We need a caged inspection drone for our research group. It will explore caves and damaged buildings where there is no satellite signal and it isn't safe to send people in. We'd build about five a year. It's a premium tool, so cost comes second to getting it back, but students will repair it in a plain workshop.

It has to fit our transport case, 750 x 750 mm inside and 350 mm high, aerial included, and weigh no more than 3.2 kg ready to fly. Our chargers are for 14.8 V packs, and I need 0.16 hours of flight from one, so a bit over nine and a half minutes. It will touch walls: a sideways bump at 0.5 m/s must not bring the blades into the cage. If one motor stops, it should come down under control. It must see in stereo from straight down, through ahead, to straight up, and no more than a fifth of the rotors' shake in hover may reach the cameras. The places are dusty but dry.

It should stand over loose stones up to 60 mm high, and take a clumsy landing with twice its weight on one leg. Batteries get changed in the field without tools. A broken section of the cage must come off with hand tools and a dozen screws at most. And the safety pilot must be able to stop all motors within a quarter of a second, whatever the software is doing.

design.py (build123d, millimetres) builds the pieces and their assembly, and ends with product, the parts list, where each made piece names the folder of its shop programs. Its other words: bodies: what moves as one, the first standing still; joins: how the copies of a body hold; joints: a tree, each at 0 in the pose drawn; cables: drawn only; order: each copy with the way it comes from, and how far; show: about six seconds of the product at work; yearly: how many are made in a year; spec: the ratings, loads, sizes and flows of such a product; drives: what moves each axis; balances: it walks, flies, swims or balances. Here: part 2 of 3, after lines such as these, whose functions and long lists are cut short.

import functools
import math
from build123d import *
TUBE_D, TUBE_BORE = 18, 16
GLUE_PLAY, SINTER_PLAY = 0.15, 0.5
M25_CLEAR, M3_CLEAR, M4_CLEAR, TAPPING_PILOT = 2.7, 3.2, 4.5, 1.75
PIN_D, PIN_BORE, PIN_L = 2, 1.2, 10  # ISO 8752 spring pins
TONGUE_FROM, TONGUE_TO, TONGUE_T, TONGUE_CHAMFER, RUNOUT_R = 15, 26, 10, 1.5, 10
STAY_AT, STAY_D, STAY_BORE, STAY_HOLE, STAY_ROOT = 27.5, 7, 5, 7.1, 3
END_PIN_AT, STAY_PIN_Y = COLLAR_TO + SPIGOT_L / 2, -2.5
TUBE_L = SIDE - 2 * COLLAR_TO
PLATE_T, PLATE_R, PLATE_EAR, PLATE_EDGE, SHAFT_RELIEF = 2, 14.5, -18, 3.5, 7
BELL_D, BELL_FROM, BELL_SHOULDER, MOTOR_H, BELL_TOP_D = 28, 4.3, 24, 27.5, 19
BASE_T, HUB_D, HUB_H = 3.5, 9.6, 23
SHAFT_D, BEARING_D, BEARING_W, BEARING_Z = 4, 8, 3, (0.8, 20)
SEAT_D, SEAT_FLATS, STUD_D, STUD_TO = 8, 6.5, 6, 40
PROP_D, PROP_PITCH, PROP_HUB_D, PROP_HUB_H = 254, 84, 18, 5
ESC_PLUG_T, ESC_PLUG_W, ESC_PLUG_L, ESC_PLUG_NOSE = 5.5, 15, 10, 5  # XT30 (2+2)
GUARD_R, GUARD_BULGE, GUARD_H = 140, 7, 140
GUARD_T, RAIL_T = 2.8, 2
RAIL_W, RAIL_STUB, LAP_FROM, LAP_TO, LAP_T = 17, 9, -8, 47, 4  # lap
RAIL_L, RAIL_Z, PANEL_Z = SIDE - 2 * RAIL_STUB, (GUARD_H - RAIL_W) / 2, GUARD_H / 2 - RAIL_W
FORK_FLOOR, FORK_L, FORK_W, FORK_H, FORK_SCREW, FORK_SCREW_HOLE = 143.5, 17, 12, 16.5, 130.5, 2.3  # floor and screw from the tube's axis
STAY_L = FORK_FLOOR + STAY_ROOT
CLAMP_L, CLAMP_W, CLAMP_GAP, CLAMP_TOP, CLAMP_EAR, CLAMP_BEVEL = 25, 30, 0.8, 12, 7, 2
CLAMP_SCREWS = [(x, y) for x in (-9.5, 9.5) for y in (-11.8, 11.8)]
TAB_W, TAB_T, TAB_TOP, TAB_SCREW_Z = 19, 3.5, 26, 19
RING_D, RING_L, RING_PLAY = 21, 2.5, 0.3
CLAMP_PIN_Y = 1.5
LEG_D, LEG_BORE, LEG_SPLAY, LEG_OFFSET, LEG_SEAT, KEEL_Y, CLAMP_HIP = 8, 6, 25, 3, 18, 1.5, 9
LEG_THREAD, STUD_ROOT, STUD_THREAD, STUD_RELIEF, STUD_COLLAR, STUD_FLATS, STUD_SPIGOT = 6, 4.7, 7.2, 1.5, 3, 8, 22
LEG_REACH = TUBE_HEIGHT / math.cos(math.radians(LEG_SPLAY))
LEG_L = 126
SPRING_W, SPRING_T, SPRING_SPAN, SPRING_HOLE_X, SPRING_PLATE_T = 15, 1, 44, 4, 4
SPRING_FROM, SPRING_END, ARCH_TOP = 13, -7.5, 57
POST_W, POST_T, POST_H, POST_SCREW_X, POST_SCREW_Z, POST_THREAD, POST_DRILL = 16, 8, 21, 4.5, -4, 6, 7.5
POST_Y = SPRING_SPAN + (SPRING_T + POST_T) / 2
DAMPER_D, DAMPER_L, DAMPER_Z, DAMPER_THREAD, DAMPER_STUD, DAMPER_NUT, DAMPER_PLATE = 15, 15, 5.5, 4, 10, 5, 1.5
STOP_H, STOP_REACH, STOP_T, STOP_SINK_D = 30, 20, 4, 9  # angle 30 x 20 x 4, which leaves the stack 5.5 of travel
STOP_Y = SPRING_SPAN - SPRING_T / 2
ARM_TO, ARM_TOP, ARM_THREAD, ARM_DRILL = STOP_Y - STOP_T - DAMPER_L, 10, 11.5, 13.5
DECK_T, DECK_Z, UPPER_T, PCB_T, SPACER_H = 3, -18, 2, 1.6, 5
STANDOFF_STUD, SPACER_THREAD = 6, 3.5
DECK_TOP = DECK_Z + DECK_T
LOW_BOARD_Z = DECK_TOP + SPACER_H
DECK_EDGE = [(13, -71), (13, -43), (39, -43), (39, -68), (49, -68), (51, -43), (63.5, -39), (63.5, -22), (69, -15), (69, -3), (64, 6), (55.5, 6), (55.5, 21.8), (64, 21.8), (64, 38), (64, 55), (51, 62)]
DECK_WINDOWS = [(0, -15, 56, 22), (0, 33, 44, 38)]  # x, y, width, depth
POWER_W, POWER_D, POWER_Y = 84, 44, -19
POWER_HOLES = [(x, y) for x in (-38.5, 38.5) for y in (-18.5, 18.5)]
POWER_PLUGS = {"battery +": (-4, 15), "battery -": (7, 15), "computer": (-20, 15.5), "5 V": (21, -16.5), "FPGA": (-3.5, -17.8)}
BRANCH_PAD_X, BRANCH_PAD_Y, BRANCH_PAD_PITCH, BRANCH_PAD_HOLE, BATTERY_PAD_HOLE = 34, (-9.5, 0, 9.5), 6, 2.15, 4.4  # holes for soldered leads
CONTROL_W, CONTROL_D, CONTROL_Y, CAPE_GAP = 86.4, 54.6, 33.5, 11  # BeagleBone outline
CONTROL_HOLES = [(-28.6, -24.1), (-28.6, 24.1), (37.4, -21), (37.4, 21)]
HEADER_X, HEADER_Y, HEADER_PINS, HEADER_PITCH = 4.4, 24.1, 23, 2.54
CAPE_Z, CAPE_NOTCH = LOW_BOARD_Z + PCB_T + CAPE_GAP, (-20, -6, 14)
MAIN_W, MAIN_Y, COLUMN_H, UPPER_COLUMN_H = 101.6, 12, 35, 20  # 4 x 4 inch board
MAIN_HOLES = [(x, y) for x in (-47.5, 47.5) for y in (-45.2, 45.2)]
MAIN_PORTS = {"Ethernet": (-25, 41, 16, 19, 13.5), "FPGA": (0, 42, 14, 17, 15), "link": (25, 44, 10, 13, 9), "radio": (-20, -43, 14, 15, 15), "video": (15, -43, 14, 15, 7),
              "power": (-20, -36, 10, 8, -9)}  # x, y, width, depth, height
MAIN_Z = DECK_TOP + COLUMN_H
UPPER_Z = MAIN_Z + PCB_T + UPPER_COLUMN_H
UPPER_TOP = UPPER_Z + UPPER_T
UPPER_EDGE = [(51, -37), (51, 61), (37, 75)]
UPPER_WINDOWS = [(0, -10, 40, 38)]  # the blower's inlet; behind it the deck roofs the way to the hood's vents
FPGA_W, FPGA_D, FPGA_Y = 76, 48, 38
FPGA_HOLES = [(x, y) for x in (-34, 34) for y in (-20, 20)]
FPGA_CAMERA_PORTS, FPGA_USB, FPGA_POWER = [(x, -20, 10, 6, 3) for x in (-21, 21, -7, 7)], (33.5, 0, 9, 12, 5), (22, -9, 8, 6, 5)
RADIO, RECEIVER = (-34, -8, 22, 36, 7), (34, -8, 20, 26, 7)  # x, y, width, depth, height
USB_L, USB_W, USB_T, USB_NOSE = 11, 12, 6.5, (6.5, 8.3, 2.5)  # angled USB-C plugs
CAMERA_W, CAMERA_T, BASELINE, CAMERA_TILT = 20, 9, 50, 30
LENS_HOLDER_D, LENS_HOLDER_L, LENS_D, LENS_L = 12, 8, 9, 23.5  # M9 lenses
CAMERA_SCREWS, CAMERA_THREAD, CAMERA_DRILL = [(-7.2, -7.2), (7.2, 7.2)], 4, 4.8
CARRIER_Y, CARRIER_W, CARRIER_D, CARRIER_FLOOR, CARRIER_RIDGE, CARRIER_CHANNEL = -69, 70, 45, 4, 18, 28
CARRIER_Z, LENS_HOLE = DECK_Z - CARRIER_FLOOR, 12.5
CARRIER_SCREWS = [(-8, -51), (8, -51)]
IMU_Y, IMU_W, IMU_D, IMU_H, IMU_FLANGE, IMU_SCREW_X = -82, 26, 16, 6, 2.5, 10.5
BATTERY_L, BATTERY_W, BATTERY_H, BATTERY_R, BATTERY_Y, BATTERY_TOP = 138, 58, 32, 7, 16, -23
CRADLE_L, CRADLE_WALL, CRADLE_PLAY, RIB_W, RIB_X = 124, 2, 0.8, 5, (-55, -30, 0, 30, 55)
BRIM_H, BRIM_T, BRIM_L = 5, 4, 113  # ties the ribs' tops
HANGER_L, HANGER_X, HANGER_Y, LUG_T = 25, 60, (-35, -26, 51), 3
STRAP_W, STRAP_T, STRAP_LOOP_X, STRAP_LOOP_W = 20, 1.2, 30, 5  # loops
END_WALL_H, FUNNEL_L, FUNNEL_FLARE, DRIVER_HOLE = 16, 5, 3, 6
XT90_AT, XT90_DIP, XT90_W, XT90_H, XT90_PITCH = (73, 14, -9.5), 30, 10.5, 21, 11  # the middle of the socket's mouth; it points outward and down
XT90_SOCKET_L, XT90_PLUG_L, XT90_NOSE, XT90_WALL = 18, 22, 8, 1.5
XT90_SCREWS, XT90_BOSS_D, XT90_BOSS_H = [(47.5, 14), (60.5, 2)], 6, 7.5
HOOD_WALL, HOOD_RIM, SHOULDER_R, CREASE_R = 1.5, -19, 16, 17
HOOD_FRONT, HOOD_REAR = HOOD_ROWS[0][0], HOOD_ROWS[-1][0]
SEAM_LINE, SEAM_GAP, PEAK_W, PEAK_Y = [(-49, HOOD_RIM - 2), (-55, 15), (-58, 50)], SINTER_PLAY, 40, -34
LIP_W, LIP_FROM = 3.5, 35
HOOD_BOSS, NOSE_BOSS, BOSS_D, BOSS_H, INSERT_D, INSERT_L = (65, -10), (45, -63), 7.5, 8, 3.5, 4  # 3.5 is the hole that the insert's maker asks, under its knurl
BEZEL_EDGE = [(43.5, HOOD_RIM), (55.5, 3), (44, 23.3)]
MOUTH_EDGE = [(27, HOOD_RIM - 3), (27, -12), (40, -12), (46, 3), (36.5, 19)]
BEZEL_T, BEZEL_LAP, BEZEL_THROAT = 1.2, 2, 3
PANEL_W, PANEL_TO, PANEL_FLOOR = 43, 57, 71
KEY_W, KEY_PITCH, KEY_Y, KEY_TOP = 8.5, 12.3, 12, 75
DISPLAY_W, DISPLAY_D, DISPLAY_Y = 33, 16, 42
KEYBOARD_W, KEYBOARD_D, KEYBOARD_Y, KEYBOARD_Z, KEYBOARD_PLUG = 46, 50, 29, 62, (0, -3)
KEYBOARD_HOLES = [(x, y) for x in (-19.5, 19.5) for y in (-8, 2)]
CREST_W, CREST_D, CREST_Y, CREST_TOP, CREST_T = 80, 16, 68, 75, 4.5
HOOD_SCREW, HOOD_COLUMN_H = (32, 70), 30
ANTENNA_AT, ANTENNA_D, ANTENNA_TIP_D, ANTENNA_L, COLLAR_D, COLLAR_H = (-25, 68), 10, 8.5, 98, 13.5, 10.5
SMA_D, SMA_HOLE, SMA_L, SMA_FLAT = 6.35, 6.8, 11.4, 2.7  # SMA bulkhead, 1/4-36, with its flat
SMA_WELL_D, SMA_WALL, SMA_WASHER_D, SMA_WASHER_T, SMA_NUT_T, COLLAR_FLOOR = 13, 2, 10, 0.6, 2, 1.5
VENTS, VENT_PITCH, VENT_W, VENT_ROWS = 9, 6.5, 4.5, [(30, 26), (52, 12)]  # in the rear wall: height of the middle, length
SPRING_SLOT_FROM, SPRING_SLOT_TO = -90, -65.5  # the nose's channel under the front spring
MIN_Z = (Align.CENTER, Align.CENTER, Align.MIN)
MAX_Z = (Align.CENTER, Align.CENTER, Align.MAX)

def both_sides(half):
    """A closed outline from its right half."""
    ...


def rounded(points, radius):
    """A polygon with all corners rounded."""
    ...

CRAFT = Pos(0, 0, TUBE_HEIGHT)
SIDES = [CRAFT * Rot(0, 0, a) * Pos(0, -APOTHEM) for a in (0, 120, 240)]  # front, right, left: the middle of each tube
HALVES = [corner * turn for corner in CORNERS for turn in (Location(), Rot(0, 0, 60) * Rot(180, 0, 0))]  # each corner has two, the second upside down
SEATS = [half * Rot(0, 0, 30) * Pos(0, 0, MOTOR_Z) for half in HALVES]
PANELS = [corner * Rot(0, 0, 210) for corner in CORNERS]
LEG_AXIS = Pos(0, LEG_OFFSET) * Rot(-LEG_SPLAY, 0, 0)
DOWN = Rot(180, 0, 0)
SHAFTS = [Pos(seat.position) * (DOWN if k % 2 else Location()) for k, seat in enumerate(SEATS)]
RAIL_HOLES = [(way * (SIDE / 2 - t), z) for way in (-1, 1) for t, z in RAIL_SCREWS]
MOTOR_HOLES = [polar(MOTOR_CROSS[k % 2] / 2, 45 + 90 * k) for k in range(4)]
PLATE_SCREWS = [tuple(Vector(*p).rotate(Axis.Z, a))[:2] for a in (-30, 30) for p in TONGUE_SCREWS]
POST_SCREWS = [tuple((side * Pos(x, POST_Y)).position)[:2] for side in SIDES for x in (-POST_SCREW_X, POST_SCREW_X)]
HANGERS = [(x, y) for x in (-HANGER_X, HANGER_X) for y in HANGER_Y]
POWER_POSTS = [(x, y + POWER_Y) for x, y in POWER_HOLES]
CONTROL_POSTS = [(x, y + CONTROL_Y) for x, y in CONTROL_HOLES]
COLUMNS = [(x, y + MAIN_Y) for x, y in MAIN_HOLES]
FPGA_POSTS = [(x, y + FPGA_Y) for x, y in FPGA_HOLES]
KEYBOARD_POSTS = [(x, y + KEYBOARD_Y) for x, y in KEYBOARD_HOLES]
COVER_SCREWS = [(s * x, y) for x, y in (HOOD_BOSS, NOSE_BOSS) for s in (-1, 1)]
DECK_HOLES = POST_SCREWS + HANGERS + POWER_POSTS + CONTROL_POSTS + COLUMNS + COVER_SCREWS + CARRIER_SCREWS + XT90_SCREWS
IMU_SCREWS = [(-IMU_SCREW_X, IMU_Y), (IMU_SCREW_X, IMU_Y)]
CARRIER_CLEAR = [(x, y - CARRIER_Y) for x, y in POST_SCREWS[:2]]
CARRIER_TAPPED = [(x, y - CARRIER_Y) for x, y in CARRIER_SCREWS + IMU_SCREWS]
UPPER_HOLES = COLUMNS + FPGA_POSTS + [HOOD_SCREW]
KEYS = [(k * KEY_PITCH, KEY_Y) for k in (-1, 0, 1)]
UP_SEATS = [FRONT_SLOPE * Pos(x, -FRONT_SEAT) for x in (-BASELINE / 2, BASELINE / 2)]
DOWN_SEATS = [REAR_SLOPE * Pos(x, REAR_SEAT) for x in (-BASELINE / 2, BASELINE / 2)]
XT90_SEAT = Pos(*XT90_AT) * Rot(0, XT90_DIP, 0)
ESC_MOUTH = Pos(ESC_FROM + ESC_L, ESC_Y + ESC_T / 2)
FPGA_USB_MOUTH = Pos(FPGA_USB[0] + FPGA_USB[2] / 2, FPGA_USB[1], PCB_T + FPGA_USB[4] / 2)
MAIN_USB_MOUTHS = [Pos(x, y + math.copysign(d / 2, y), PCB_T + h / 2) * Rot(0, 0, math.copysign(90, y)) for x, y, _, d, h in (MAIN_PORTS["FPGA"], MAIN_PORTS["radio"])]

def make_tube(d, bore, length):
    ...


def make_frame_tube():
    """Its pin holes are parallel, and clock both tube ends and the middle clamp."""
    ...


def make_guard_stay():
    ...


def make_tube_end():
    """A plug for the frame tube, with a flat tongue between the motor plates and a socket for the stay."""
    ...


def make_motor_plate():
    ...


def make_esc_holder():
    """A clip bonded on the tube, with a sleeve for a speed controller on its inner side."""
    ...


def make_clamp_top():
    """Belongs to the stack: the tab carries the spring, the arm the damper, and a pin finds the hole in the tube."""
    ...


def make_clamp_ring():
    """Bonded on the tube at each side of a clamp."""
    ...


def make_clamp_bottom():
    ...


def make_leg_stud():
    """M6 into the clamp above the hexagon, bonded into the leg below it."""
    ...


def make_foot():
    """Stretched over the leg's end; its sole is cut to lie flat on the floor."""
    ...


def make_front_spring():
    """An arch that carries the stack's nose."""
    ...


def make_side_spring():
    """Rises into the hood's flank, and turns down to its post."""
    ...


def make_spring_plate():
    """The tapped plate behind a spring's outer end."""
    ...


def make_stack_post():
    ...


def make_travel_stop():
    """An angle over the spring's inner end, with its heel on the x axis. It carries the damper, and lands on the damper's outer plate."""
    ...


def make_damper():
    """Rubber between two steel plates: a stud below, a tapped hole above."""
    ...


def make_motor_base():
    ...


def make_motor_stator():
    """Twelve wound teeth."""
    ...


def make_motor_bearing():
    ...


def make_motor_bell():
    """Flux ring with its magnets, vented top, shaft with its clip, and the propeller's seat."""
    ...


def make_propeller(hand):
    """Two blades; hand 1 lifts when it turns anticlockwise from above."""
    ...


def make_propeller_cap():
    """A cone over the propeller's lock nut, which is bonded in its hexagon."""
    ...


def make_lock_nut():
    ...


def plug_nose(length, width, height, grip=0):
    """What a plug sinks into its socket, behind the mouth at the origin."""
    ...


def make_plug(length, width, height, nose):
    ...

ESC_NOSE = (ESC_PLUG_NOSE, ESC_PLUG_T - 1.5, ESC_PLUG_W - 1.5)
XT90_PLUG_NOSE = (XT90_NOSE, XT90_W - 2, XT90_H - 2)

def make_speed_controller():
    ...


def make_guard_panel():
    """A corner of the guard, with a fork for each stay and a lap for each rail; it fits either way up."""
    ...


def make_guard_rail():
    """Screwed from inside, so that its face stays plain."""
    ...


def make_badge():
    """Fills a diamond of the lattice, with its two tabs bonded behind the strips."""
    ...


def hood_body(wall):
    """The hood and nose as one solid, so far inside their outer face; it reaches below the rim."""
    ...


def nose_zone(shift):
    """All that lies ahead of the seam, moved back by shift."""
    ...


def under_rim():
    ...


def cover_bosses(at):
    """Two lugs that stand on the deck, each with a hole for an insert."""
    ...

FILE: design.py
def make_hood():
    """Lifts straight off the finished craft, after three screws."""
    with BuildPart() as room:
        add(hood_body(HOOD_WALL))
        with Locations((0, CREST_Y, CREST_TOP - CREST_T)):
            Box(2 * CREST_W, CREST_D, 10, align=MIN_Z, mode=Mode.SUBTRACT)
        add(cover_bosses(HOOD_BOSS), mode=Mode.SUBTRACT)
        with Locations((0, PANEL_TO / 2 - 3, PANEL_FLOOR - HOOD_WALL)):
            Box(PANEL_W + 2 * HOOD_WALL, PANEL_TO + 6 + 2 * HOOD_WALL, 10, align=MIN_Z, mode=Mode.SUBTRACT)
        with Locations(*[(x, y, KEYBOARD_Z + PCB_T) for x, y in KEYBOARD_POSTS]):
            Cylinder(2.6, 15, align=MIN_Z, mode=Mode.SUBTRACT)
    with BuildPart() as hood:
        add(hood_body(0))
        add(nose_zone(SEAM_GAP / 2), mode=Mode.SUBTRACT)
        with BuildSketch(Plane.XY.offset(CREST_TOP)):
            with Locations((0, CREST_Y)):
                RectangleRounded(CREST_W, CREST_D, 6)
        extrude(amount=-5, taper=-45)
        add(room.part, mode=Mode.SUBTRACT)
        add(under_rim(), mode=Mode.SUBTRACT)
        # The panel: a recess with the display's window and three keys
        with BuildSketch(Plane.XY.offset(PANEL_FLOOR)):
            with Locations((0, PANEL_TO / 2 - 5)):
                RectangleRounded(PANEL_W, PANEL_TO + 10, 3)
        extrude(amount=10, mode=Mode.SUBTRACT)
        with BuildSketch(Plane.XY.offset(PANEL_FLOOR)):
            with Locations(*KEYS):
                RectangleRounded(KEY_W + 2 * SINTER_PLAY, KEY_W + 2 * SINTER_PLAY, 1.2)
            with Locations((0, DISPLAY_Y)):
                RectangleRounded(DISPLAY_W + 2 * SINTER_PLAY, DISPLAY_D + 2 * SINTER_PLAY, 1)
        extrude(amount=-4, mode=Mode.SUBTRACT)
        with Locations(*[(x, y, KEYBOARD_Z + PCB_T) for x, y in KEYBOARD_POSTS]):
            Cylinder(TAPPING_PILOT / 2, 5.8, align=MIN_Z, mode=Mode.SUBTRACT)
        # The crest: the antenna's hole, and the seat of the column under the top screw
        with BuildSketch(Plane.XY.offset(CREST_TOP)), Locations(ANTENNA_AT):
            Circle(SMA_HOLE / 2)
            with Locations((SMA_FLAT + SINTER_PLAY / 2, 0)):
                Rectangle(SMA_D, SMA_HOLE, align=(Align.MIN, Align.CENTER), mode=Mode.SUBTRACT)
        extrude(amount=-CREST_T, mode=Mode.SUBTRACT)
        with Locations((*ANTENNA_AT, CREST_TOP - SMA_WALL)):
            Cylinder(SMA_WELL_D / 2, CREST_T, align=MAX_Z, mode=Mode.SUBTRACT)
        with Locations((*HOOD_SCREW, UPPER_TOP + HOOD_COLUMN_H)):
            Cylinder(7 / 2, 8, align=MAX_Z, mode=Mode.SUBTRACT)
            Cylinder((2.5 + SINTER_PLAY) / 2, 10, mode=Mode.SUBTRACT)
        # The cooling air comes in at the nose, and leaves here, behind the blower and the FPGA's heat sink
        with BuildSketch(Plane.XZ.offset(-HOOD_REAR)):
            for z, length in VENT_ROWS:
                with Locations((0, z)), GridLocations(VENT_PITCH, 0, VENTS, 1):
                    SlotOverall(length, VENT_W, rotation=90)
        extrude(amount=HOOD_WALL + 0.5, both=True, mode=Mode.SUBTRACT)
        # Slots for the side springs
        with Locations(*[CRAFT.inverse() * side * Pos(0, SPRING_SPAN / 2 + 2, 62) for side in SIDES[1:]]):
            Box(SPRING_W + 3, SPRING_SPAN, 70, align=MAX_Z, mode=Mode.SUBTRACT)
    return hood.part


def make_nose():
    """The orange front, with a raised frame round its opening and a lip that lies under the hood's top."""
    (x0, z0), (x1, z1) = BEZEL_EDGE[:2]
    with BuildPart() as room:
        add(hood_body(HOOD_WALL))
        add(cover_bosses(NOSE_BOSS), mode=Mode.SUBTRACT)
    with BuildPart() as lip:
        add(hood_body(HOOD_WALL / 2))
        add(nose_zone(-SEAM_GAP), mode=Mode.INTERSECT)
        add(hood_body(HOOD_WALL + SEAM_GAP))
        add(nose_zone(LIP_W), mode=Mode.INTERSECT)
        add(nose_zone(-LIP_W), mode=Mode.SUBTRACT)
        add(hood_body(2 * HOOD_WALL + SEAM_GAP), mode=Mode.SUBTRACT)
        split(bisect_by=Plane.XY.offset(LIP_FROM))
    with BuildPart() as nose:
        add(hood_body(0))
        add(nose_zone(-SEAM_GAP / 2), mode=Mode.INTERSECT)
        add(room.part, mode=Mode.SUBTRACT)
        add(lip.part)
        for grow, depth in ((0, BEZEL_T), (-BEZEL_LAP, -BEZEL_THROAT)):
            with BuildSketch(Plane.XZ.offset(-HOOD_FRONT)) as frame:
                Polygon(*both_sides([(x0 - 6 * (x1 - x0) / (z1 - z0), z0 - 6), *BEZEL_EDGE[1:]]), align=None)
                fillet(frame.vertices().filter_by(lambda v: v.Y > z0), 13)
                if grow:
                    offset(amount=grow)
            extrude(amount=depth)
        add(under_rim(), mode=Mode.SUBTRACT)
        with BuildSketch(Plane.XZ.offset(-HOOD_FRONT)) as mouth:
            add(rounded(both_sides(MOUTH_EDGE), 0))
            with Locations((0, HOOD_RIM)):
                Rectangle(150, 20, align=(Align.CENTER, Align.MAX))
            corners = lambda points: [mouth.vertices().sort_by_distance(p)[0] for p in both_sides(points)]
            fillet(corners(MOUTH_EDGE[3:]), 10)
            fillet(corners(MOUTH_EDGE[1:3] + [(MOUTH_EDGE[0][0], HOOD_RIM)]), 3)
        extrude(amount=BEZEL_THROAT + 0.2, both=True, mode=Mode.SUBTRACT)
        with Locations((0, HOOD_FRONT + 0.2, HOOD_RIM)):
            Box(CARRIER_W + 4, BEZEL_THROAT + HOOD_WALL, 20, align=(Align.CENTER, Align.MIN, Align.CENTER), mode=Mode.SUBTRACT)  # room for the cameras
        with Locations((0, (SPRING_SLOT_FROM + SPRING_SLOT_TO) / 2, 40)):
            Box(SPRING_W + 1.5, SPRING_SLOT_TO - SPRING_SLOT_FROM, 30, mode=Mode.SUBTRACT)
    return nose.part


def make_antenna_collar():
    with BuildPart() as collar:
        Cylinder(COLLAR_D / 2, COLLAR_H, align=MIN_Z)
        chamfer(collar.edges().sort_by(Axis.Z)[-1], 0.5)
        with Locations((0, 0, COLLAR_H)):
            CounterBoreHole(SMA_HOLE / 2, (ANTENNA_D + SINTER_PLAY) / 2, COLLAR_H - COLLAR_FLOOR)
    return collar.part


def make_antenna():
    with BuildPart() as antenna:
        with BuildSketch(Plane.XZ) as section:
            Polygon((0, -SMA_L), (SMA_D / 2, -SMA_L), (SMA_D / 2, 0), (ANTENNA_D / 2, 0), (ANTENNA_TIP_D / 2, ANTENNA_L - COLLAR_FLOOR), (0, ANTENNA_L - COLLAR_FLOOR), align=None)
            fillet(section.vertices().sort_by_distance((ANTENNA_TIP_D / 2, ANTENNA_L))[0], 3)
        revolve(axis=Axis.Z)
        with Locations((SMA_FLAT, 0)):
            Box(SMA_D, SMA_D, SMA_L, align=(Align.MIN, Align.CENTER, Align.MAX), mode=Mode.SUBTRACT)
    return antenna.part


# ---- Stack
def make_deck(outline, windows, holes, thickness):
    with BuildPart() as deck:
        with BuildSketch():
            add(rounded(both_sides(outline), 2))
            for x, y, w, d in windows:
                with Locations((x, y)):
                    RectangleRounded(w, d, 5, mode=Mode.SUBTRACT)
        extrude(amount=thickness)
        with Locations(*holes):
            Hole(M25_CLEAR / 2)
    return deck.part


def make_base_deck():
    return make_deck(DECK_EDGE, DECK_WINDOWS, DECK_HOLES, DECK_T)


def make_upper_deck():
    return make_deck(UPPER_EDGE, UPPER_WINDOWS, UPPER_HOLES, UPPER_T)


def make_camera_carrier():
    """Two roofs: the cameras on the front slopes look up, those on the rear slopes look down through them.
    The upper lenses reach out of the nose's mouth, ahead of its frame, and see past the zenith."""
    eave = CARRIER_RIDGE - CARRIER_D / 2 * math.tan(math.radians(CAMERA_TILT))
    with BuildPart() as carrier:
        with BuildSketch(Plane.YZ):
            Polygon((-CARRIER_D / 2, 0), (CARRIER_D / 2, 0), (CARRIER_D / 2, eave), (0, CARRIER_RIDGE), (-CARRIER_D / 2, eave), align=None)
        extrude(amount=CARRIER_W / 2, both=True)
        with Locations((0, 0, CARRIER_FLOOR)):
            Box(CARRIER_CHANNEL, 2 * CARRIER_D, CARRIER_RIDGE, align=MIN_Z, mode=Mode.SUBTRACT)
        with Locations(*DOWN_SEATS):
            Hole(LENS_HOLE / 2)
        with Locations(*UP_SEATS, *DOWN_SEATS), Locations(*CAMERA_SCREWS):
            Hole(2 / 2, CAMERA_THREAD)
            Hole(1.6 / 2, CAMERA_DRILL)
        with Locations(*CARRIER_CLEAR):
            Hole(M25_CLEAR / 2)
        with Locations(*CARRIER_TAPPED):
            Hole(2.5 / 2)
    return carrier.part


def make_camera():
    with BuildPart() as camera:
        with BuildSketch():
            RectangleRounded(CAMERA_W, CAMERA_W, 2)
            with Locations(*CAMERA_SCREWS, *[(x, -y) for x, y in CAMERA_SCREWS]):
                Circle(1.1, mode=Mode.SUBTRACT)
        extrude(amount=CAMERA_T)
        with BuildSketch(Plane.XZ):
            with BuildLine():
                front, neck = CAMERA_T + LENS_L, CAMERA_T + LENS_HOLDER_L
                Polyline((0, front), (0, CAMERA_T), (LENS_HOLDER_D / 2, CAMERA_T), (LENS_HOLDER_D / 2, neck), (LENS_D / 2, neck), (LENS_D / 2, front - 1.2), (LENS_D / 2 - 0.7, front - 1.2))
                RadiusArc((LENS_D / 2 - 0.7, front - 1.2), (0, front), -6.7)
            make_face()
        revolve(axis=Axis.Z)
    return camera.part


def make_imu():
    with BuildPart() as imu:
        with BuildSketch():
            RectangleRounded(IMU_W, IMU_D, 2)
            with GridLocations(2 * IMU_SCREW_X, 0, 2, 1):
                Circle(M25_CLEAR / 2, mode=Mode.SUBTRACT)
        extrude(amount=IMU_FLANGE)
        Box(15, IMU_D, IMU_H, align=MIN_Z)
    return imu.part


def make_board(width, depth, holes, blocks=(), radius=3):
    """A circuit board; blocks are the large parts of a bought one: x, y, width, depth, height (negative: underneath)."""
    with BuildPart() as board:
        with BuildSketch():
            RectangleRounded(width, depth, radius)
            with Locations(*holes):
                Circle(M25_CLEAR / 2, mode=Mode.SUBTRACT)
        extrude(amount=PCB_T)
        for x, y, w, d, h in blocks:
            with Locations((x, y, PCB_T if h > 0 else 0)):
                Box(w, d, abs(h), align=MIN_Z if h > 0 else MAX_Z)
    return board.part


def make_power_board():
    with BuildPart() as board:
        add(make_board(POWER_W, POWER_D, POWER_HOLES))
        with Locations(POWER_PLUGS["battery +"], POWER_PLUGS["battery -"]):
            Hole(BATTERY_PAD_HOLE / 2)
        with Locations(*[(hand * BRANCH_PAD_X, y) for hand in (-1, 1) for y in BRANCH_PAD_Y]), GridLocations(BRANCH_PAD_PITCH, 0, 2, 1):
            Hole(BRANCH_PAD_HOLE / 2)
    return board.part


def make_panel_board():
    return make_board(KEYBOARD_W, KEYBOARD_D, KEYBOARD_HOLES)


def make_interface_board():
    x, y0, y1 = CAPE_NOTCH
    with BuildPart() as board:
        add(make_board(CONTROL_W, CONTROL_D, CONTROL_HOLES))
        with BuildSketch():
            with Locations((x - 20, (y0 + y1) / 2)):
                RectangleRounded(40, y1 - y0, 2)  # clears the Ethernet jack
        extrude(amount=PCB_T, mode=Mode.SUBTRACT)
    return board.part


def make_control_computer():
    length = HEADER_PINS * HEADER_PITCH
    with BuildPart() as computer:
        add(make_board(CONTROL_W, CONTROL_D, CONTROL_HOLES, [(-32.5, 4, 21, 16, 13.5), (0, 0, 15, 15, 1.5), (18, 0, 9, 13, 1.2), (36, 8, 14, 14, 7), (-36, -14, 14, 9, 10.5)]))
        with Locations((HEADER_X, -HEADER_Y, PCB_T), (HEADER_X, HEADER_Y, PCB_T)):
            Box(length, 2 * HEADER_PITCH, 8.4, align=MIN_Z)
        with Locations((HEADER_X, -HEADER_Y, PCB_T + 1), (HEADER_X, HEADER_Y, PCB_T + 1)):
            Box(length - 1, 2 * HEADER_PITCH - 1.2, 8.4, align=MIN_Z, mode=Mode.SUBTRACT)
    return computer.part


def make_main_computer():
    with BuildPart() as computer:
        add(make_board(MAIN_W, MAIN_W, MAIN_HOLES, [*MAIN_PORTS.values(), (0, -8, 68, 30, -4.5), (0, 25, 42, 22, -3), (0, 21, 62, 14, 14)]))
        with BuildSketch(Plane.XY.offset(PCB_T)):
            with Locations((0, -9)):
                RectangleRounded(62, 48, 12)  # blower
        extrude(amount=16)
        with BuildSketch(Plane.XY.offset(PCB_T + 16)):
            with Locations((0, -13)):
                Circle(17)
                Circle(8, mode=Mode.SUBTRACT)
        extrude(amount=-9, mode=Mode.SUBTRACT)
        with Locations((0, 22, PCB_T + 3)), GridLocations(5, 0, 12, 1):
            Box(3, 13, 12, align=MIN_Z, mode=Mode.SUBTRACT)  # fins
        with Locations(*MAIN_USB_MOUTHS):
            add(plug_nose(*USB_NOSE), mode=Mode.SUBTRACT)
    return computer.part


def make_fpga_board():
    fins = [(x, 4, 1.5, 25, 7.5) for x in range(-12, 13, 4)]
    with BuildPart() as board:
        add(make_board(FPGA_W, FPGA_D, FPGA_HOLES, [(0, 4, 25.5, 25, 3), *fins, *FPGA_CAMERA_PORTS, FPGA_USB, FPGA_POWER]))
        add(FPGA_USB_MOUTH * plug_nose(*USB_NOSE), mode=Mode.SUBTRACT)
    return board.part


def make_case(width, depth, height, radius=2):
    with BuildPart() as case:
        with BuildSketch():
            RectangleRounded(width, depth, radius)
        extrude(amount=height)
    return case.part


def make_panel_key():
    with BuildPart() as key:
        Box(6, 6, 4, align=MIN_Z)
        with BuildSketch(Plane.XY.offset(4)):
            RectangleRounded(KEY_W, KEY_W, 1)
        extrude(amount=KEY_TOP - KEYBOARD_Z - PCB_T - 4)
        chamfer(key.edges().group_by(Axis.Z)[-1], 0.6)
    return key.part


def make_display():
    return make_case(DISPLAY_W, DISPLAY_D, PANEL_FLOOR - KEYBOARD_Z - PCB_T, 0.8)


def make_battery():
    with BuildPart() as battery:
        with BuildSketch(Plane.XZ):
            RectangleRounded(BATTERY_L, BATTERY_H, BATTERY_R)
        extrude(amount=BATTERY_W / 2, both=True)
    return battery.part


def make_battery_strap():
    """Runs round the battery's ends and under the cradle's floor."""
    with BuildPart() as strap:
        with BuildSketch(Plane.XZ):
            with Locations((0, -CRADLE_WALL / 2)):
                RectangleRounded(BATTERY_L + 2 * STRAP_T, BATTERY_H + CRADLE_WALL + 2 * STRAP_T, BATTERY_R + STRAP_T)
                RectangleRounded(BATTERY_L, BATTERY_H + CRADLE_WALL, BATTERY_R, mode=Mode.SUBTRACT)
        extrude(amount=STRAP_W / 2, both=True)
    return strap.part


def make_battery_cradle():
    """A ribbed trough with a wall at its left end, a funnel at its right, and two loops for the strap."""
    inside, floor = BATTERY_W + 2 * CRADLE_PLAY, BATTERY_TOP - BATTERY_H
    lug_z = DECK_Z - HANGER_L
    with BuildPart() as cradle:
        with BuildSketch(Plane.YZ):
            with Locations((BATTERY_Y, floor - CRADLE_WALL)):
                Rectangle(inside + 2 * CRADLE_WALL, BATTERY_H + CRADLE_WALL, align=(Align.CENTER, Align.MIN))
            with Locations((BATTERY_Y, floor)):
                Rectangle(inside, BATTERY_H, align=(Align.CENTER, Align.MIN), mode=Mode.SUBTRACT)
        extrude(amount=CRADLE_L / 2, both=True)
        with BuildSketch(Plane.XZ.offset(-BATTERY_Y)):
            for a, b in zip(RIB_X, RIB_X[1:]):
                with Locations(((a + b) / 2, floor + 3)):
                    RectangleRounded(b - a - RIB_W, BATTERY_H - 3 - BRIM_H, 2, align=(Align.CENTER, Align.MIN))
        extrude(amount=BATTERY_W, both=True, mode=Mode.SUBTRACT)
        with BuildSketch(Plane.XY.offset(floor)):
            for a, b in zip(RIB_X, RIB_X[1:]):
                with Locations(((a + b) / 2, BATTERY_Y)), GridLocations(0, 28, 1, 2):
                    RectangleRounded(b - a - RIB_W, 22, 3)
        extrude(amount=-CRADLE_WALL, mode=Mode.SUBTRACT)
        for side in (-1, 1):
            with BuildSketch(Plane.XZ.offset(-BATTERY_Y - side * (inside / 2 + CRADLE_WALL))), Locations((0, lug_z - LUG_T)):
                Rectangle(BRIM_L, BATTERY_TOP - lug_z + LUG_T, align=(Align.CENTER, Align.MIN))
                Rectangle(BRIM_L - 2 * BRIM_T, BATTERY_TOP - BRIM_H - lug_z + LUG_T, align=(Align.CENTER, Align.MIN), mode=Mode.SUBTRACT)
            extrude(amount=-side * BRIM_T)
        with BuildSketch(Plane.XY.offset(lug_z)):
            front, rear = BATTERY_Y - inside / 2, BATTERY_Y + inside / 2
            for y0, y1 in ((HANGER_Y[0] - 4, front), (rear, HANGER_Y[-1] + 4)):
                with Locations((-HANGER_X, (y0 + y1) / 2), (HANGER_X, (y0 + y1) / 2)):
                    RectangleRounded(9, y1 - y0, 1)
            with Locations(*HANGERS):
                Circle(M3_CLEAR / 2, mode=Mode.SUBTRACT)
        extrude(amount=-LUG_T)
        # The end wall, in two halves with the strap between them
        with BuildSketch(Plane.XZ.offset(-BATTERY_Y)):
            a, b, z = -CRADLE_L / 2, -BATTERY_L / 2, floor - CRADLE_WALL
            Polygon((a, z), (a, floor), (b, floor), (b, floor + END_WALL_H), (b - CRADLE_WALL, floor + END_WALL_H), (b - CRADLE_WALL, z), align=None)
        extrude(amount=inside / 2 + CRADLE_WALL, both=True)
        with Locations(*[(a, BATTERY_Y + side * (inside + CRADLE_WALL) / 2, floor) for side in (-1, 1)]):
            Box(a - b, CRADLE_WALL, END_WALL_H, align=(Align.MAX, Align.CENTER, Align.MIN))
        with Locations((a, BATTERY_Y, z)):
            Box(BATTERY_L, STRAP_W + 2, BATTERY_H, align=(Align.MAX, Align.CENTER, Align.MIN), mode=Mode.SUBTRACT)
        # The funnel; the strap passes through a gap in its lip
        with BuildPart() as funnel:
            for wall, mode in ((CRADLE_WALL, Mode.ADD), (0, Mode.SUBTRACT)):
                for x, flare in ((CRADLE_L / 2, 0), (CRADLE_L / 2 + FUNNEL_L, FUNNEL_FLARE)):
                    with BuildSketch(Plane.YZ.offset(x)), Locations((BATTERY_Y, BATTERY_TOP)):
                        Rectangle(inside + 2 * (wall + flare), BATTERY_H + wall + flare, align=(Align.CENTER, Align.MAX))
                loft(mode=mode)
            with Locations((CRADLE_L / 2, BATTERY_Y, floor)):
                Box(2 * FUNNEL_L, STRAP_W + 2, BATTERY_H, align=(Align.MIN, Align.CENTER, Align.CENTER), mode=Mode.SUBTRACT)
        add(funnel.part)
        with BuildSketch(Plane.XY.offset(floor)):
            x, w = CRADLE_L / 2, inside / 2
            Polygon((x, BATTERY_Y - w), (x + FUNNEL_L, BATTERY_Y - w - FUNNEL_FLARE), (x + FUNNEL_L, BATTERY_Y + w + FUNNEL_FLARE), (x, BATTERY_Y + w), align=None)
        extrude(amount=BATTERY_H, mode=Mode.SUBTRACT)
        with BuildSketch(*[Plane.YZ.offset(side * STRAP_LOOP_X) for side in (-1, 1)]), Locations((BATTERY_Y, z)):
            Rectangle(STRAP_W + 2 + 2 * CRADLE_WALL, 2 * CRADLE_WALL, align=(Align.CENTER, Align.MAX))
            Rectangle(STRAP_W + 2, CRADLE_WALL, align=(Align.CENTER, Align.MAX), mode=Mode.SUBTRACT)
        extrude(amount=STRAP_LOOP_W / 2, both=True)
        # A hole in the floor and a notch in the funnel's lip let a straight driver reach the hood's screws
        with BuildSketch(Plane.XY.offset(floor)):
            x, y = HOOD_BOSS
            with Locations((-x, y)):
                Circle(DRIVER_HOLE / 2)
            with Locations((x + FUNNEL_L / 2, y)):
                SlotCenterToCenter(FUNNEL_L, DRIVER_HOLE)
        extrude(amount=-CRADLE_WALL - FUNNEL_FLARE, mode=Mode.SUBTRACT)
    return cradle.part


def make_battery_socket():
    """The craft's half of the XT90, behind its mouth."""
    with BuildPart() as socket:
        with BuildSketch(Plane.YZ):
            RectangleRounded(XT90_W, XT90_H, 1.5)
        extrude(amount=-XT90_SOCKET_L)
        add(plug_nose(*XT90_PLUG_NOSE), mode=Mode.SUBTRACT)
    return socket.part


def make_socket_holder():
    """A sleeve that holds the XT90 out under the hood's rim, where two fingers reach the plug; it is screwed to the deck from below."""
    mouth = Plane(XT90_SEAT * Plane.YZ.location)
    w, h = XT90_W + SINTER_PLAY, XT90_H + SINTER_PLAY
    with BuildPart() as holder:
        with BuildSketch(mouth):
            RectangleRounded(w + 2 * XT90_WALL, h + 2 * XT90_WALL, 1.5 + XT90_WALL)
        extrude(amount=-XT90_SOCKET_L - XT90_WALL)
        (x0, y0), (x1, y1) = XT90_SCREWS
        with BuildSketch(Plane.XY.offset(DECK_TOP)):
            with Locations((x0 + 5, y0)):
                SlotCenterToCenter(10, XT90_BOSS_D)
            with Locations((x1, y1 + 3.5)):
                SlotCenterToCenter(7, XT90_BOSS_D, rotation=90)
        extrude(amount=XT90_BOSS_H)
        with BuildSketch(mouth):
            RectangleRounded(w, h, 1.5)
        extrude(amount=-XT90_SOCKET_L, mode=Mode.SUBTRACT)
        with BuildSketch(mouth.offset(-XT90_SOCKET_L)):
            Rectangle(2 * w, XT90_H - 3)  # for the leads; a lip stays above and below
        extrude(amount=-XT90_WALL, mode=Mode.SUBTRACT)
        with Locations(*[(x, y, DECK_TOP) for x, y in XT90_SCREWS]):
            Cylinder(TAPPING_PILOT / 2, XT90_BOSS_H, align=MIN_Z, mode=Mode.SUBTRACT)
    return holder.part


# ---- Standard parts
def make_screw(d, length, head_d, head_h, key, button=False):
    with BuildPart() as screw:
        Cylinder(d / 2, length, align=MAX_Z)
        if button:
            Cone(head_d / 2, key * 0.7, head_h, align=MIN_Z)
        else:
            Cylinder(head_d / 2, head_h, align=MIN_Z)
        with BuildSketch(Plane.XY.offset(head_h)):
            RegularPolygon(key / 2, 6, major_radius=False)
        extrude(amount=-0.55 * head_h, mode=Mode.SUBTRACT)
    return screw.part


def make_countersunk_screw(d, length, head_d, key):
    with BuildPart() as screw:
        Cylinder(d / 2, length, align=MAX_Z)
        Cone(d / 2, head_d / 2, (head_d - d) / 2, align=MAX_Z)
        with BuildSketch():
            RegularPolygon(key / 2, 6, major_radius=False)
        extrude(amount=-0.4 * d, mode=Mode.SUBTRACT)
    return screw.part


def make_hexagon(flats, length, bore, depth=None):
    """A nut or standoff on z = 0; one that is tapped only to a depth has a stud below."""
    with BuildPart() as hexagon:
        with BuildSketch():
            RegularPolygon(flats / 2, 6, major_radius=False)
        extrude(amount=length)
        with Locations((0, 0, length)):
            Hole(bore / 2, depth)
        if depth:
            Cylinder(bore / 2, STANDOFF_STUD, align=MAX_Z)
    return hexagon.part


# ---- Assembly
def at(points, z, turn=Location()):
    """Places in the stack."""
    return [CRAFT * Pos(x, y, z) * turn for x, y in points]


CARRIER = CRAFT * Pos(0, CARRIER_Y, CARRIER_Z)
OUTWARD, INWARD = Rot(90, 0, 0), Rot(-90, 0, 0)
BATTERY = CRAFT * Pos(0, BATTERY_Y, BATTERY_TOP - BATTERY_H / 2)
RAILS = [side * Rot(0, turn, 0) * Pos(0, RAIL_T - GUARD_R, RAIL_Z) * OUTWARD for side in SIDES for turn in (0, 180)]
FPGA, MAIN = Pos(0, FPGA_Y, UPPER_TOP + SPACER_H), Pos(0, MAIN_Y, MAIN_Z)
USB_MOUTHS = [FPGA * FPGA_USB_MOUTH, *[MAIN * mouth for mouth in MAIN_USB_MOUTHS]]
ROTORS = [f"{corner} {level}" for corner in ("front left", "front right", "rear") for level in ("upper", "lower")]

if __name__ == "__main__":
    frame_tube, stay, leg, ring = make_frame_tube(), make_guard_stay(), make_tube(LEG_D, LEG_BORE, LEG_L), make_clamp_ring()
    tube_end, motor_plate, esc_holder, esc = make_tube_end(), make_motor_plate(), make_esc_holder(), make_speed_controller()
    clamp_top, clamp_bottom, leg_stud, foot = make_clamp_top(), make_clamp_bottom(), make_leg_stud(), make_foot()

    side_spring, spring_plate, stack_post, travel_stop, damper = make_side_spring(), make_spring_plate(), make_stack_post(), make_travel_stop(), make_damper()
    motor_base, stator, bearing, bell = make_motor_base(), make_motor_stator(), make_motor_bearing(), make_motor_bell()
    upper_propeller, lower_propeller, cap = make_propeller(1), make_propeller(-1), make_propeller_cap()
    panel, rail, lock_nut = make_guard_panel(), make_guard_rail(), make_lock_nut()
    esc_plug, usb_plug = make_plug(ESC_PLUG_L, ESC_PLUG_T, ESC_PLUG_W, ESC_NOSE), make_plug(USB_L, USB_W, USB_T, USB_NOSE)
    short_pin, long_pin = make_tube(PIN_D, PIN_BORE, PIN_L), make_tube(PIN_D, PIN_BORE, TUBE_D)
    camera, panel_key = make_camera(), make_panel_key()
    m25 = {length: make_screw(2.5, length, 4.5, 2.5, 2) for length in (5, 6, 8, 12)}
    button = {length: make_screw(2.5, length, 4.7, 1.4, 1.5, True) for length in (6, 8)}
    tapping = {length: make_screw(2.2, length, 4, 1.6, 1.5) for length in (6.5, 9.5, 16)}
    motor_screw, camera_screw, damper_screw = make_screw(3, 5, 5.7, 1.65, 2, True), make_screw(2, 12, 3.8, 2, 1.5), make_countersunk_screw(DAMPER_THREAD, 8, STOP_SINK_D, 2.5)
    standoff = {length: make_hexagon(5, length, 2.5) for length in (TONGUE_T, CAPE_GAP, HANGER_L, HOOD_COLUMN_H, COLUMN_H)}
    upper_column, nut = make_hexagon(5, UPPER_COLUMN_H, 2.5, 8), make_hexagon(5, 2, 2.5)
    board_standoff, insert = make_hexagon(5, SPACER_H, 2.5, SPACER_THREAD), make_tube(INSERT_D, 2.5, -INSERT_L)
    assembly = Compound(children=[
        *[side * Pos(-TUBE_L / 2, 0) * Plane.YZ.location * frame_tube for side in SIDES],  # Frame tube
        *[half * tube_end for half in HALVES],  # Tube end
        *[half * Pos(END_PIN_AT, 0, -TUBE_D / 2) * long_pin for half in HALVES],  # End pin
        *[side * Pos(x, 0) * Rot(0, math.copysign(90, x), 0) * ring for side in SIDES for x in (-CLAMP_L / 2 - RING_PLAY, CLAMP_L / 2 + RING_PLAY)],  # Clamp ring
        *[seat * Pos(0, 0, -PLATE_T) * motor_plate for seat in SEATS],  # Motor plate
        *[seat * Pos(PLATE_EAR, 0, -PLATE_T - TONGUE_T) * standoff[TONGUE_T] for seat in SEATS[::2]],  # Corner standoff
        *[seat * Pos(x, y) * m25[6] for seat in SEATS for x, y in [*PLATE_SCREWS, (PLATE_EAR, 0)]],  # Corner screw
        *[seat * motor_base for seat in SEATS],  # Motor base
        *[seat * stator for seat in SEATS],  # Motor stator
        *[seat * Pos(0, 0, z) * bearing for seat in SEATS for z in BEARING_Z],  # Motor bearing
        *[rotor * bell for rotor in SHAFTS],  # Motor bell
        *[seat * Pos(x, y, -PLATE_T) * DOWN * motor_screw for seat in SEATS for x, y in MOTOR_HOLES],  # Motor screw
        *[rotor * Pos(0, 0, MOTOR_H + PROP_HUB_H / 2) * upper_propeller for rotor in SHAFTS[::2]],  # Upper propeller
        *[rotor * Pos(0, 0, MOTOR_H + PROP_HUB_H / 2) * DOWN * lower_propeller for rotor in SHAFTS[1::2]],  # Lower propeller
        *[rotor * Pos(0, 0, MOTOR_H + PROP_HUB_H) * cap for rotor in SHAFTS],  # Propeller cap
        *[rotor * Pos(0, 0, MOTOR_H + PROP_HUB_H) * lock_nut for rotor in SHAFTS],  # Propeller nut
        *[half * esc_holder for half in HALVES],  # Controller holder
        *[half * esc for half in HALVES],  # Speed controller
        *[half * ESC_MOUTH * esc_plug for half in HALVES],  # Controller plug
        *[side * clamp_top for side in SIDES],  # Clamp top
        *[side * Pos(0, CLAMP_PIN_Y, CLAMP_TOP - PIN_L) * short_pin for side in SIDES],  # Clamp pin
        *[side * clamp_bottom for side in SIDES],  # Clamp bottom
        *[side * Pos(x, y, CLAMP_EAR) * m25[12] for side in SIDES for x, y in CLAMP_SCREWS],  # Clamp screw
        *[side * LEG_AXIS * Pos(0, 0, -LEG_SEAT) * leg_stud for side in SIDES],  # Leg stud
        *[side * LEG_AXIS * Pos(0, 0, -LEG_SEAT - STUD_COLLAR - LEG_L) * leg for side in SIDES],  # Leg
        *[side * LEG_AXIS * Pos(0, 0, -LEG_REACH) * foot for side in SIDES],  # Foot
        *[half * Pos(STAY_AT, STAY_ROOT) * OUTWARD * stay for half in HALVES],  # Guard stay
        *[half * Pos(STAY_AT, STAY_PIN_Y, -PIN_L / 2) * short_pin for half in HALVES],  # Stay pin
        *[Pos((half * Pos(STAY_AT, -FORK_SCREW)).position) * Pos(0, 0, FORK_H / 2) * tapping[16] for half in HALVES],  # Fork screw
        *[place * panel for place in PANELS],  # Guard panel
        *[place * rail for place in RAILS],  # Guard rail
        *[place * Pos(x, y, -LAP_T) * DOWN * button[6] for place in RAILS for x, y in RAIL_HOLES],  # Rail screw
        PANELS[0] * make_badge(),  # Badge-1
        SIDES[0] * make_front_spring(),  # Front spring-1
        *[side * side_spring for side in SIDES[1:]],  # Side spring
        *[side * Pos(0, SPRING_T / 2, TAB_SCREW_Z) * INWARD * spring_plate for side in SIDES],  # Spring plate
        *[side * Pos(x, -SPRING_T / 2 - TAB_T, TAB_SCREW_Z) * OUTWARD * button[8] for side in SIDES for x in (-SPRING_HOLE_X, SPRING_HOLE_X)],  # Spring screw
        *[side * Pos(0, POST_Y, DECK_TOP) * stack_post for side in SIDES],  # Stack post
        *[side * Pos(x, STOP_Y - STOP_T, POST_SCREW_Z) * OUTWARD * m25[12] for side in SIDES for x in (-SPRING_HOLE_X, SPRING_HOLE_X)],  # Post screw
        *[side * Pos(0, STOP_Y, SPRING_END + STOP_H) * travel_stop for side in SIDES],  # Travel stop
        *[side * Pos(0, ARM_TO, DAMPER_Z) * INWARD * damper for side in SIDES],  # Stack damper
        *[side * Pos(0, STOP_Y, DAMPER_Z) * INWARD * damper_screw for side in SIDES],  # Damper screw
        CRAFT * Pos(0, 0, DECK_Z) * make_base_deck(),  # Base deck-1
        *[place * m25[12] for place in at(POST_SCREWS[:2], CARRIER_Z, DOWN)],  # Front post screw
        *[place * m25[8] for place in at(POST_SCREWS[2:], DECK_Z, DOWN)],  # Side post screw
        CARRIER * make_camera_carrier(),  # Camera carrier-1
        *[place * m25[6] for place in at(CARRIER_SCREWS, DECK_TOP)],  # Carrier screw
        *[CARRIER * seat * camera for seat in UP_SEATS + [seat * Pos(0, 0, CAMERA_T) * DOWN for seat in DOWN_SEATS]],  # Camera
        *[CARRIER * seat * Pos(x, y, CAMERA_T) * camera_screw for seat in UP_SEATS + DOWN_SEATS for x, y in CAMERA_SCREWS],  # Camera screw
        CRAFT * Pos(0, IMU_Y, DECK_Z) * make_imu(),  # Inertial unit-1
        *[place * m25[6] for place in at(IMU_SCREWS, DECK_Z + IMU_FLANGE)],  # Inertial unit screw
        *[place * board_standoff for place in at(POWER_POSTS + CONTROL_POSTS, LOW_BOARD_Z, DOWN) + at(FPGA_POSTS, UPPER_TOP + SPACER_H, DOWN)],  # Board standoff
        *[place * m25[6] for place in at(POWER_POSTS + CONTROL_POSTS, DECK_Z, DOWN)],  # Board screw
        *[place * m25[5] for place in at(FPGA_POSTS, UPPER_Z, DOWN)],  # FPGA screw
        *[place * nut for place in at(POWER_POSTS, LOW_BOARD_Z + PCB_T) + at(FPGA_POSTS, UPPER_TOP + SPACER_H + PCB_T)],  # Board nut
        CRAFT * Pos(0, POWER_Y, LOW_BOARD_Z) * make_power_board(),  # Power board-1
        CRAFT * Pos(0, CONTROL_Y, LOW_BOARD_Z) * make_control_computer(),  # Control computer-1
        *[place * standoff[CAPE_GAP] for place in at(CONTROL_POSTS, LOW_BOARD_Z + PCB_T)],  # Interface standoff
        CRAFT * Pos(0, CONTROL_Y, CAPE_Z) * make_interface_board(),  # Interface board-1
        *[place * m25[6] for place in at(CONTROL_POSTS, CAPE_Z + PCB_T)],  # Interface screw
        *[place * standoff[COLUMN_H] for place in at(COLUMNS, DECK_TOP)],  # Lower column
        *[place * m25[8] for place in at(COLUMNS, DECK_Z, DOWN) + at(COLUMNS, UPPER_TOP) + at([HOOD_SCREW], UPPER_Z, DOWN)],  # Column screw
        CRAFT * MAIN * make_main_computer(),  # Main computer-1
        *[place * upper_column for place in at(COLUMNS, MAIN_Z + PCB_T)],  # Upper column
        CRAFT * Pos(0, 0, UPPER_Z) * make_upper_deck(),  # Upper deck-1
        CRAFT * FPGA * make_fpga_board(),  # Stereo FPGA board-1
        *[CRAFT * mouth * usb_plug for mouth in USB_MOUTHS],  # USB plug
        CRAFT * Pos(*RADIO[:2], UPPER_TOP) * make_case(*RADIO[2:]),  # Network radio-1
        CRAFT * Pos(*RECEIVER[:2], UPPER_TOP) * make_case(*RECEIVER[2:]),  # Safety receiver-1
        CRAFT * Pos(*HOOD_SCREW, UPPER_TOP) * standoff[HOOD_COLUMN_H],  # Hood column-1
        CRAFT * make_hood(),  # Hood-1
        CRAFT * make_nose(),  # Nose-1
        *[place * insert for place in at(COVER_SCREWS, DECK_TOP, DOWN)],  # Cover insert
        *[place * m25[6] for place in at(COVER_SCREWS, DECK_Z, DOWN)],  # Cover screw
        CRAFT * Pos(*HOOD_SCREW, CREST_TOP) * button[6],  # Hood top screw-1
        CRAFT * Pos(0, KEYBOARD_Y, KEYBOARD_Z) * make_panel_board(),  # Panel board-1
        *[place * panel_key for place in at(KEYS, KEYBOARD_Z + PCB_T)],  # Panel key
        CRAFT * Pos(0, DISPLAY_Y, KEYBOARD_Z + PCB_T) * make_display(),  # Display-1
        *[place * tapping[6.5] for place in at(KEYBOARD_POSTS, KEYBOARD_Z, DOWN)],  # Panel screw
        CRAFT * Pos(*ANTENNA_AT, CREST_TOP) * make_antenna_collar(),  # Antenna collar-1
        CRAFT * Pos(*ANTENNA_AT, CREST_TOP + COLLAR_FLOOR) * make_antenna(),  # Antenna-1
        CRAFT * Pos(*ANTENNA_AT, CREST_TOP - SMA_WALL - SMA_WASHER_T) * make_tube(SMA_WASHER_D, 6.5, SMA_WASHER_T),  # Antenna washer-1
        CRAFT * Pos(*ANTENNA_AT, CREST_TOP - SMA_WALL - SMA_WASHER_T - SMA_NUT_T) * make_hexagon(8, SMA_NUT_T, SMA_D),  # Antenna nut-1
        *[place * standoff[HANGER_L] for place in at(HANGERS, DECK_Z - HANGER_L)],  # Cradle hanger
        *[place * m25[8] for place in at(HANGERS, DECK_TOP) + at(HANGERS, DECK_Z - HANGER_L - LUG_T, DOWN)],  # Hanger screw
        CRAFT * make_battery_cradle(),  # Battery cradle-1
        BATTERY * make_battery(),  # Battery-1
        BATTERY * make_battery_strap(),  # Battery strap-1
        CRAFT * make_socket_holder(),  # Socket holder-1
        *[place * tapping[9.5] for place in at(XT90_SCREWS, DECK_Z, DOWN)],  # Socket screw
        CRAFT * XT90_SEAT * make_battery_socket(),  # Battery socket-1
        CRAFT * XT90_SEAT * make_plug(XT90_PLUG_L, XT90_W, XT90_H, XT90_PLUG_NOSE),  # Battery plug-1
    ])


# ---- Product
BLACK, CARBON, ORANGE = "black anodised", "#262626 plastic", "#f0561e paint"
MOTOR = "brushless outrunner motor 2217, 920 KV, 14.8 V, 24 A for a minute, sensorless, shaft M6 with flats"
XT90_PAIR = "XT90 battery connector pair, 90 A, 120 A for seconds"


def copies(name, *numbers):
    return [f"{name}-{n}" for n in numbers]


def first(count, name):
    return copies(name, *range(1, count + 1))


def made(folder, material, finish, **more):
    return {"folder": folder, "material": material, "finish": finish, **more}


def bought(name, material, finish, grams, **more):
    return {"bought": name, "material": material, "finish": finish, "grams": grams, **more}


def screw(size, standard="ISO4762"):
    return {"bought": f"{standard} {size}", "finish": "blackened steel"}


def thread(d, start, end, male=False):
    return {"male": male, "d": d, "pitch": {2: 0.4, 2.5: 0.45, 3: 0.5, 4: 0.7, 6: 1, SMA_D: 0.706}[d], "from": list(start), "to": list(end)}


def hexagon_standoff(length, depth=None):
    ends = [thread(2.5, (0, 0, length), (0, 0, length - depth)), thread(2.5, (0, 0, 0), (0, 0, -STANDOFF_STUD), True)] if depth else [thread(2.5, (0, 0, 0), (0, 0, length))]
    kind = f"+ {STANDOFF_STUD}, male-female" if depth else "female-female"
    return bought(f"hexagon standoff M2.5 x {length} {kind}, 5 across flats, aluminium", "aluminium 6061-T6", BLACK, round(0.048 * length, 1), threads=ends)


def carbon_tube(d, bore, length, more=""):
    return bought(f"roll-wrapped carbon fibre tube {d} x {bore}, cut to {length:g}{more}", "carbon fibre", CARBON, round(math.pi / 4 * (d * d - bore * bore) * length * 0.00155, 1))


def spring_pin(length):
    return bought(f"slotted spring pin ISO 8752 {PIN_D} x {length}, stainless", "stainless spring steel", "stainless steel", round(0.016 * length, 2))


# Every machine screw, nut and stud takes medium thread locker, except the propellers' nuts, which their nylon inserts lock.
PIECES = {
    "Frame tube": carbon_tube(TUBE_D, TUBE_BORE, TUBE_L, " and cross-drilled"),
    "Tube end": made("tube_end", "aluminium 7075-T6", BLACK),
    "End pin": spring_pin(TUBE_D),
    "Clamp ring": made("clamp_ring", "aluminium 6061-T6", BLACK),
    "Motor plate": made("motor_plate", "aluminium 7075-T6", BLACK),
    "Corner standoff": hexagon_standoff(TONGUE_T),
    "Corner screw": screw("M2.5x6"),
    "Motor base": bought(MOTOR, "aluminium 7075", BLACK, 6, threads=[thread(3, (x, y, 0), (x, y, BASE_T)) for x, y in MOTOR_HOLES]),
    "Motor stator": bought(MOTOR, "copper on silicon steel", "copper", 33),
    "Motor bearing": bought(MOTOR, "steel", "steel", 0.6),
    "Motor bell": bought(MOTOR, "aluminium and steel", BLACK, 30, threads=[thread(6, (0, 0, MOTOR_H + PROP_HUB_H - 0.4), (0, 0, STUD_TO), True)]),
    "Motor screw": screw("M3x5", "ISO7380"),
    "Upper propeller": bought("carbon fibre propeller 10 x 3.3, CCW", "carbon fibre", "#5a5a5a plastic", 9),
    "Lower propeller": bought("carbon fibre propeller 10 x 3.3, CW", "carbon fibre", "#5a5a5a plastic", 9),
    "Propeller cap": made("propeller_cap", "aluminium 6061-T6", BLACK),
    "Propeller nut": {"bought": "ISO7040 M6"},
    "Controller holder": made("controller_holder", "PA12", "#555555 plastic"),
    "Speed controller": bought("brushless speed controller 30 A, 4S, CAN bus, sleeved", "FR4", "black plastic", 14),
    "Controller plug": bought("XT30 (2+2) plug for supply and CAN, 30 A for seconds", "PA6", "black plastic", 1.5),
    "Clamp top": made("clamp_top", "aluminium 6061-T6", BLACK),
    "Clamp pin": spring_pin(PIN_L),
    "Clamp bottom": made("clamp_bottom", "aluminium 6061-T6", BLACK),
    "Clamp screw": {"bought": "ISO4762 M2.5x12", "finish": "stainless steel"},
    "Leg stud": made("leg_stud", "alloy steel 42CrMo4", "blackened steel"),
    "Leg": carbon_tube(LEG_D, LEG_BORE, LEG_L),
    "Foot": made("foot", "TPU", "#f0561e plastic"),
    "Guard stay": carbon_tube(STAY_D, STAY_BORE, STAY_L, " and cross-drilled"),
    "Stay pin": spring_pin(PIN_L),
    "Fork screw": {"bought": "TAPPING 2.2x16", "finish": "blackened steel"},
    "Guard panel": made("guard_panel", "PA12", CARBON),
    "Guard rail": made("guard_rail", "aluminium 7075-T6", BLACK),
    "Rail screw": screw("M2.5x6", "ISO7380"),
    "Badge": made("badge", "PA12", ORANGE),
    "Front spring": made("front_spring", "stainless spring steel 301", "blackened steel"),
    "Side spring": made("side_spring", "stainless spring steel 301", "blackened steel"),
    "Spring plate": made("spring_plate", "aluminium 7075-T6", BLACK),
    "Spring screw": screw("M2.5x8", "ISO7380"),
    "Stack post": made("stack_post", "aluminium 6061-T6", BLACK),
    "Post screw": screw("M2.5x12"),
    "Travel stop": made("travel_stop", "aluminium 6063-T6", BLACK),
    "Stack damper": bought("rubber buffer mount 15 x 15 M4, stud 10 mm and tapped hole, high-damping butyl 55 Shore A", "rubber on steel plates", "black rubber", 7.6,
                           threads=[thread(DAMPER_THREAD, (0, 0, 0), (0, 0, -DAMPER_STUD), True), thread(DAMPER_THREAD, (0, 0, DAMPER_L), (0, 0, DAMPER_L - DAMPER_NUT))]),
    "Damper screw": screw("M4x8", "ISO10642"),
    "Base deck": made("base_deck", "phenolic laminate", CARBON),
    "Front post screw": screw("M2.5x12"),
    "Side post screw": screw("M2.5x8"),
    "Camera carrier": made("camera_carrier", "aluminium 6061-T6", BLACK),
    "Carrier screw": screw("M2.5x6"),
    "Camera": bought("global-shutter board camera 1.3 MP with M9 wide-angle lens, 5 V 0.9 W", "aluminium", "black plastic", 12),
    "Camera screw": screw("M2x12"),
    "Inertial unit": bought("six-axis inertial measurement unit, SPI, 3.3 V 0.2 W", "aluminium", "black plastic", 8),
    "Inertial unit screw": screw("M2.5x6"),
    "Board standoff": hexagon_standoff(SPACER_H, SPACER_THREAD),
    "Board screw": screw("M2.5x6"),
    "FPGA screw": screw("M2.5x5"),
    "Board nut": {"bought": "ISO4032 M2.5"},
    "Power board": made("power_board", "FR4", "black"),
    "Control computer": bought("BeagleBone Black single-board computer, 5 V 2.5 W", "FR4", "black plastic", 40),
    "Interface standoff": hexagon_standoff(CAPE_GAP),
    "Interface board": made("interface_board", "FR4", "green"),
    "Interface screw": screw("M2.5x6"),
    "Lower column": hexagon_standoff(COLUMN_H),
    "Column screw": screw("M2.5x8"),
    "Main computer": bought("4 x 4 inch computer board, dual core 3 GHz, with its cooler, 12 to 19 V 35 W", "FR4", "#1f3a30 plastic", 180),
    "Upper column": hexagon_standoff(UPPER_COLUMN_H, 8),
    "Upper deck": made("upper_deck", "phenolic laminate", CARBON),
    "Stereo FPGA board": bought("FPGA module with heat sink and four camera ports, 5 V 5 W", "FR4", "#1f4a30 plastic", 40),
    "USB plug": bought("right-angle USB-C plug, moulded on its lead", "plastic", "black plastic", 2),
    "Network radio": bought("5 GHz network radio module, USB, 5 V 2 W", "plastic", "grey plastic", 14),
    "Safety receiver": bought("2.4 GHz radio control receiver, serial, with a switched output that drops on signal loss, 3.3 V 0.1 W", "plastic", "black plastic", 5),
    "Hood column": hexagon_standoff(HOOD_COLUMN_H),
    "Hood": made("hood", "PA12", "white paint"),
    "Nose": made("nose", "PA12", ORANGE),
    "Cover insert": {"bought": "INSERT M2.5x4"},
    "Cover screw": screw("M2.5x6"),
    "Hood top screw": {"bought": "ISO7380 M2.5x6", "finish": "stainless steel"},
    "Panel board": made("panel_board", "FR4", "green"),
    "Panel key": bought("tact switch 6 x 6 with square cap, 12 V 50 mA", "plastic", "black plastic", 0.6),
    "Display": bought("OLED display module 128 x 64, I2C, 3.3 V 0.06 W", "glass", "#202428 plastic", 4),
    "Panel screw": {"bought": "TAPPING 2.2x6.5"},
    "Antenna collar": made("antenna_collar", "PA12", ORANGE),
    "Antenna": bought("5 GHz rod antenna with SMA bulkhead", "plastic", "#d8d8d8 plastic", 10, threads=[thread(SMA_D, (0, 0, 0), (0, 0, -SMA_L), True)]),
    "Antenna washer": bought("SMA bulkhead lock washer", "phosphor bronze", "brass", 0.2),
    "Antenna nut": bought("SMA bulkhead nut 1/4-36", "brass", "brass", 0.5, threads=[thread(SMA_D, (0, 0, 0), (0, 0, SMA_NUT_T))]),
    "Cradle hanger": hexagon_standoff(HANGER_L),
    "Hanger screw": screw("M2.5x8"),
    "Battery cradle": made("battery_cradle", "PA12", CARBON),
    "Battery": bought("lithium polymer battery pack 4S, 14.8 V, 7 Ah, 104 Wh, 15 C", "lithium polymer", "#141414 plastic", 590),
    "Battery strap": bought("hook-and-loop battery strap 20 x 400", "fabric", "#555555 fabric", 5),
    "Socket holder": made("socket_holder", "PA12", CARBON),
    "Socket screw": {"bought": "TAPPING 2.2x9.5"},
    "Battery socket": bought(XT90_PAIR, "PA6", "#f0561e plastic", 7.5),
    "Battery plug": bought(XT90_PAIR, "PA6", "black plastic", 7.5),
}
ENDS = [(2 * k + 1, (2 * k + 3) % 6 + 1) for k in range(3)]  # the two halves on each tube
PROPELLERS = [f"{level} propeller-{k + 1}" for k in range(3) for level in ("Upper", "Lower")]
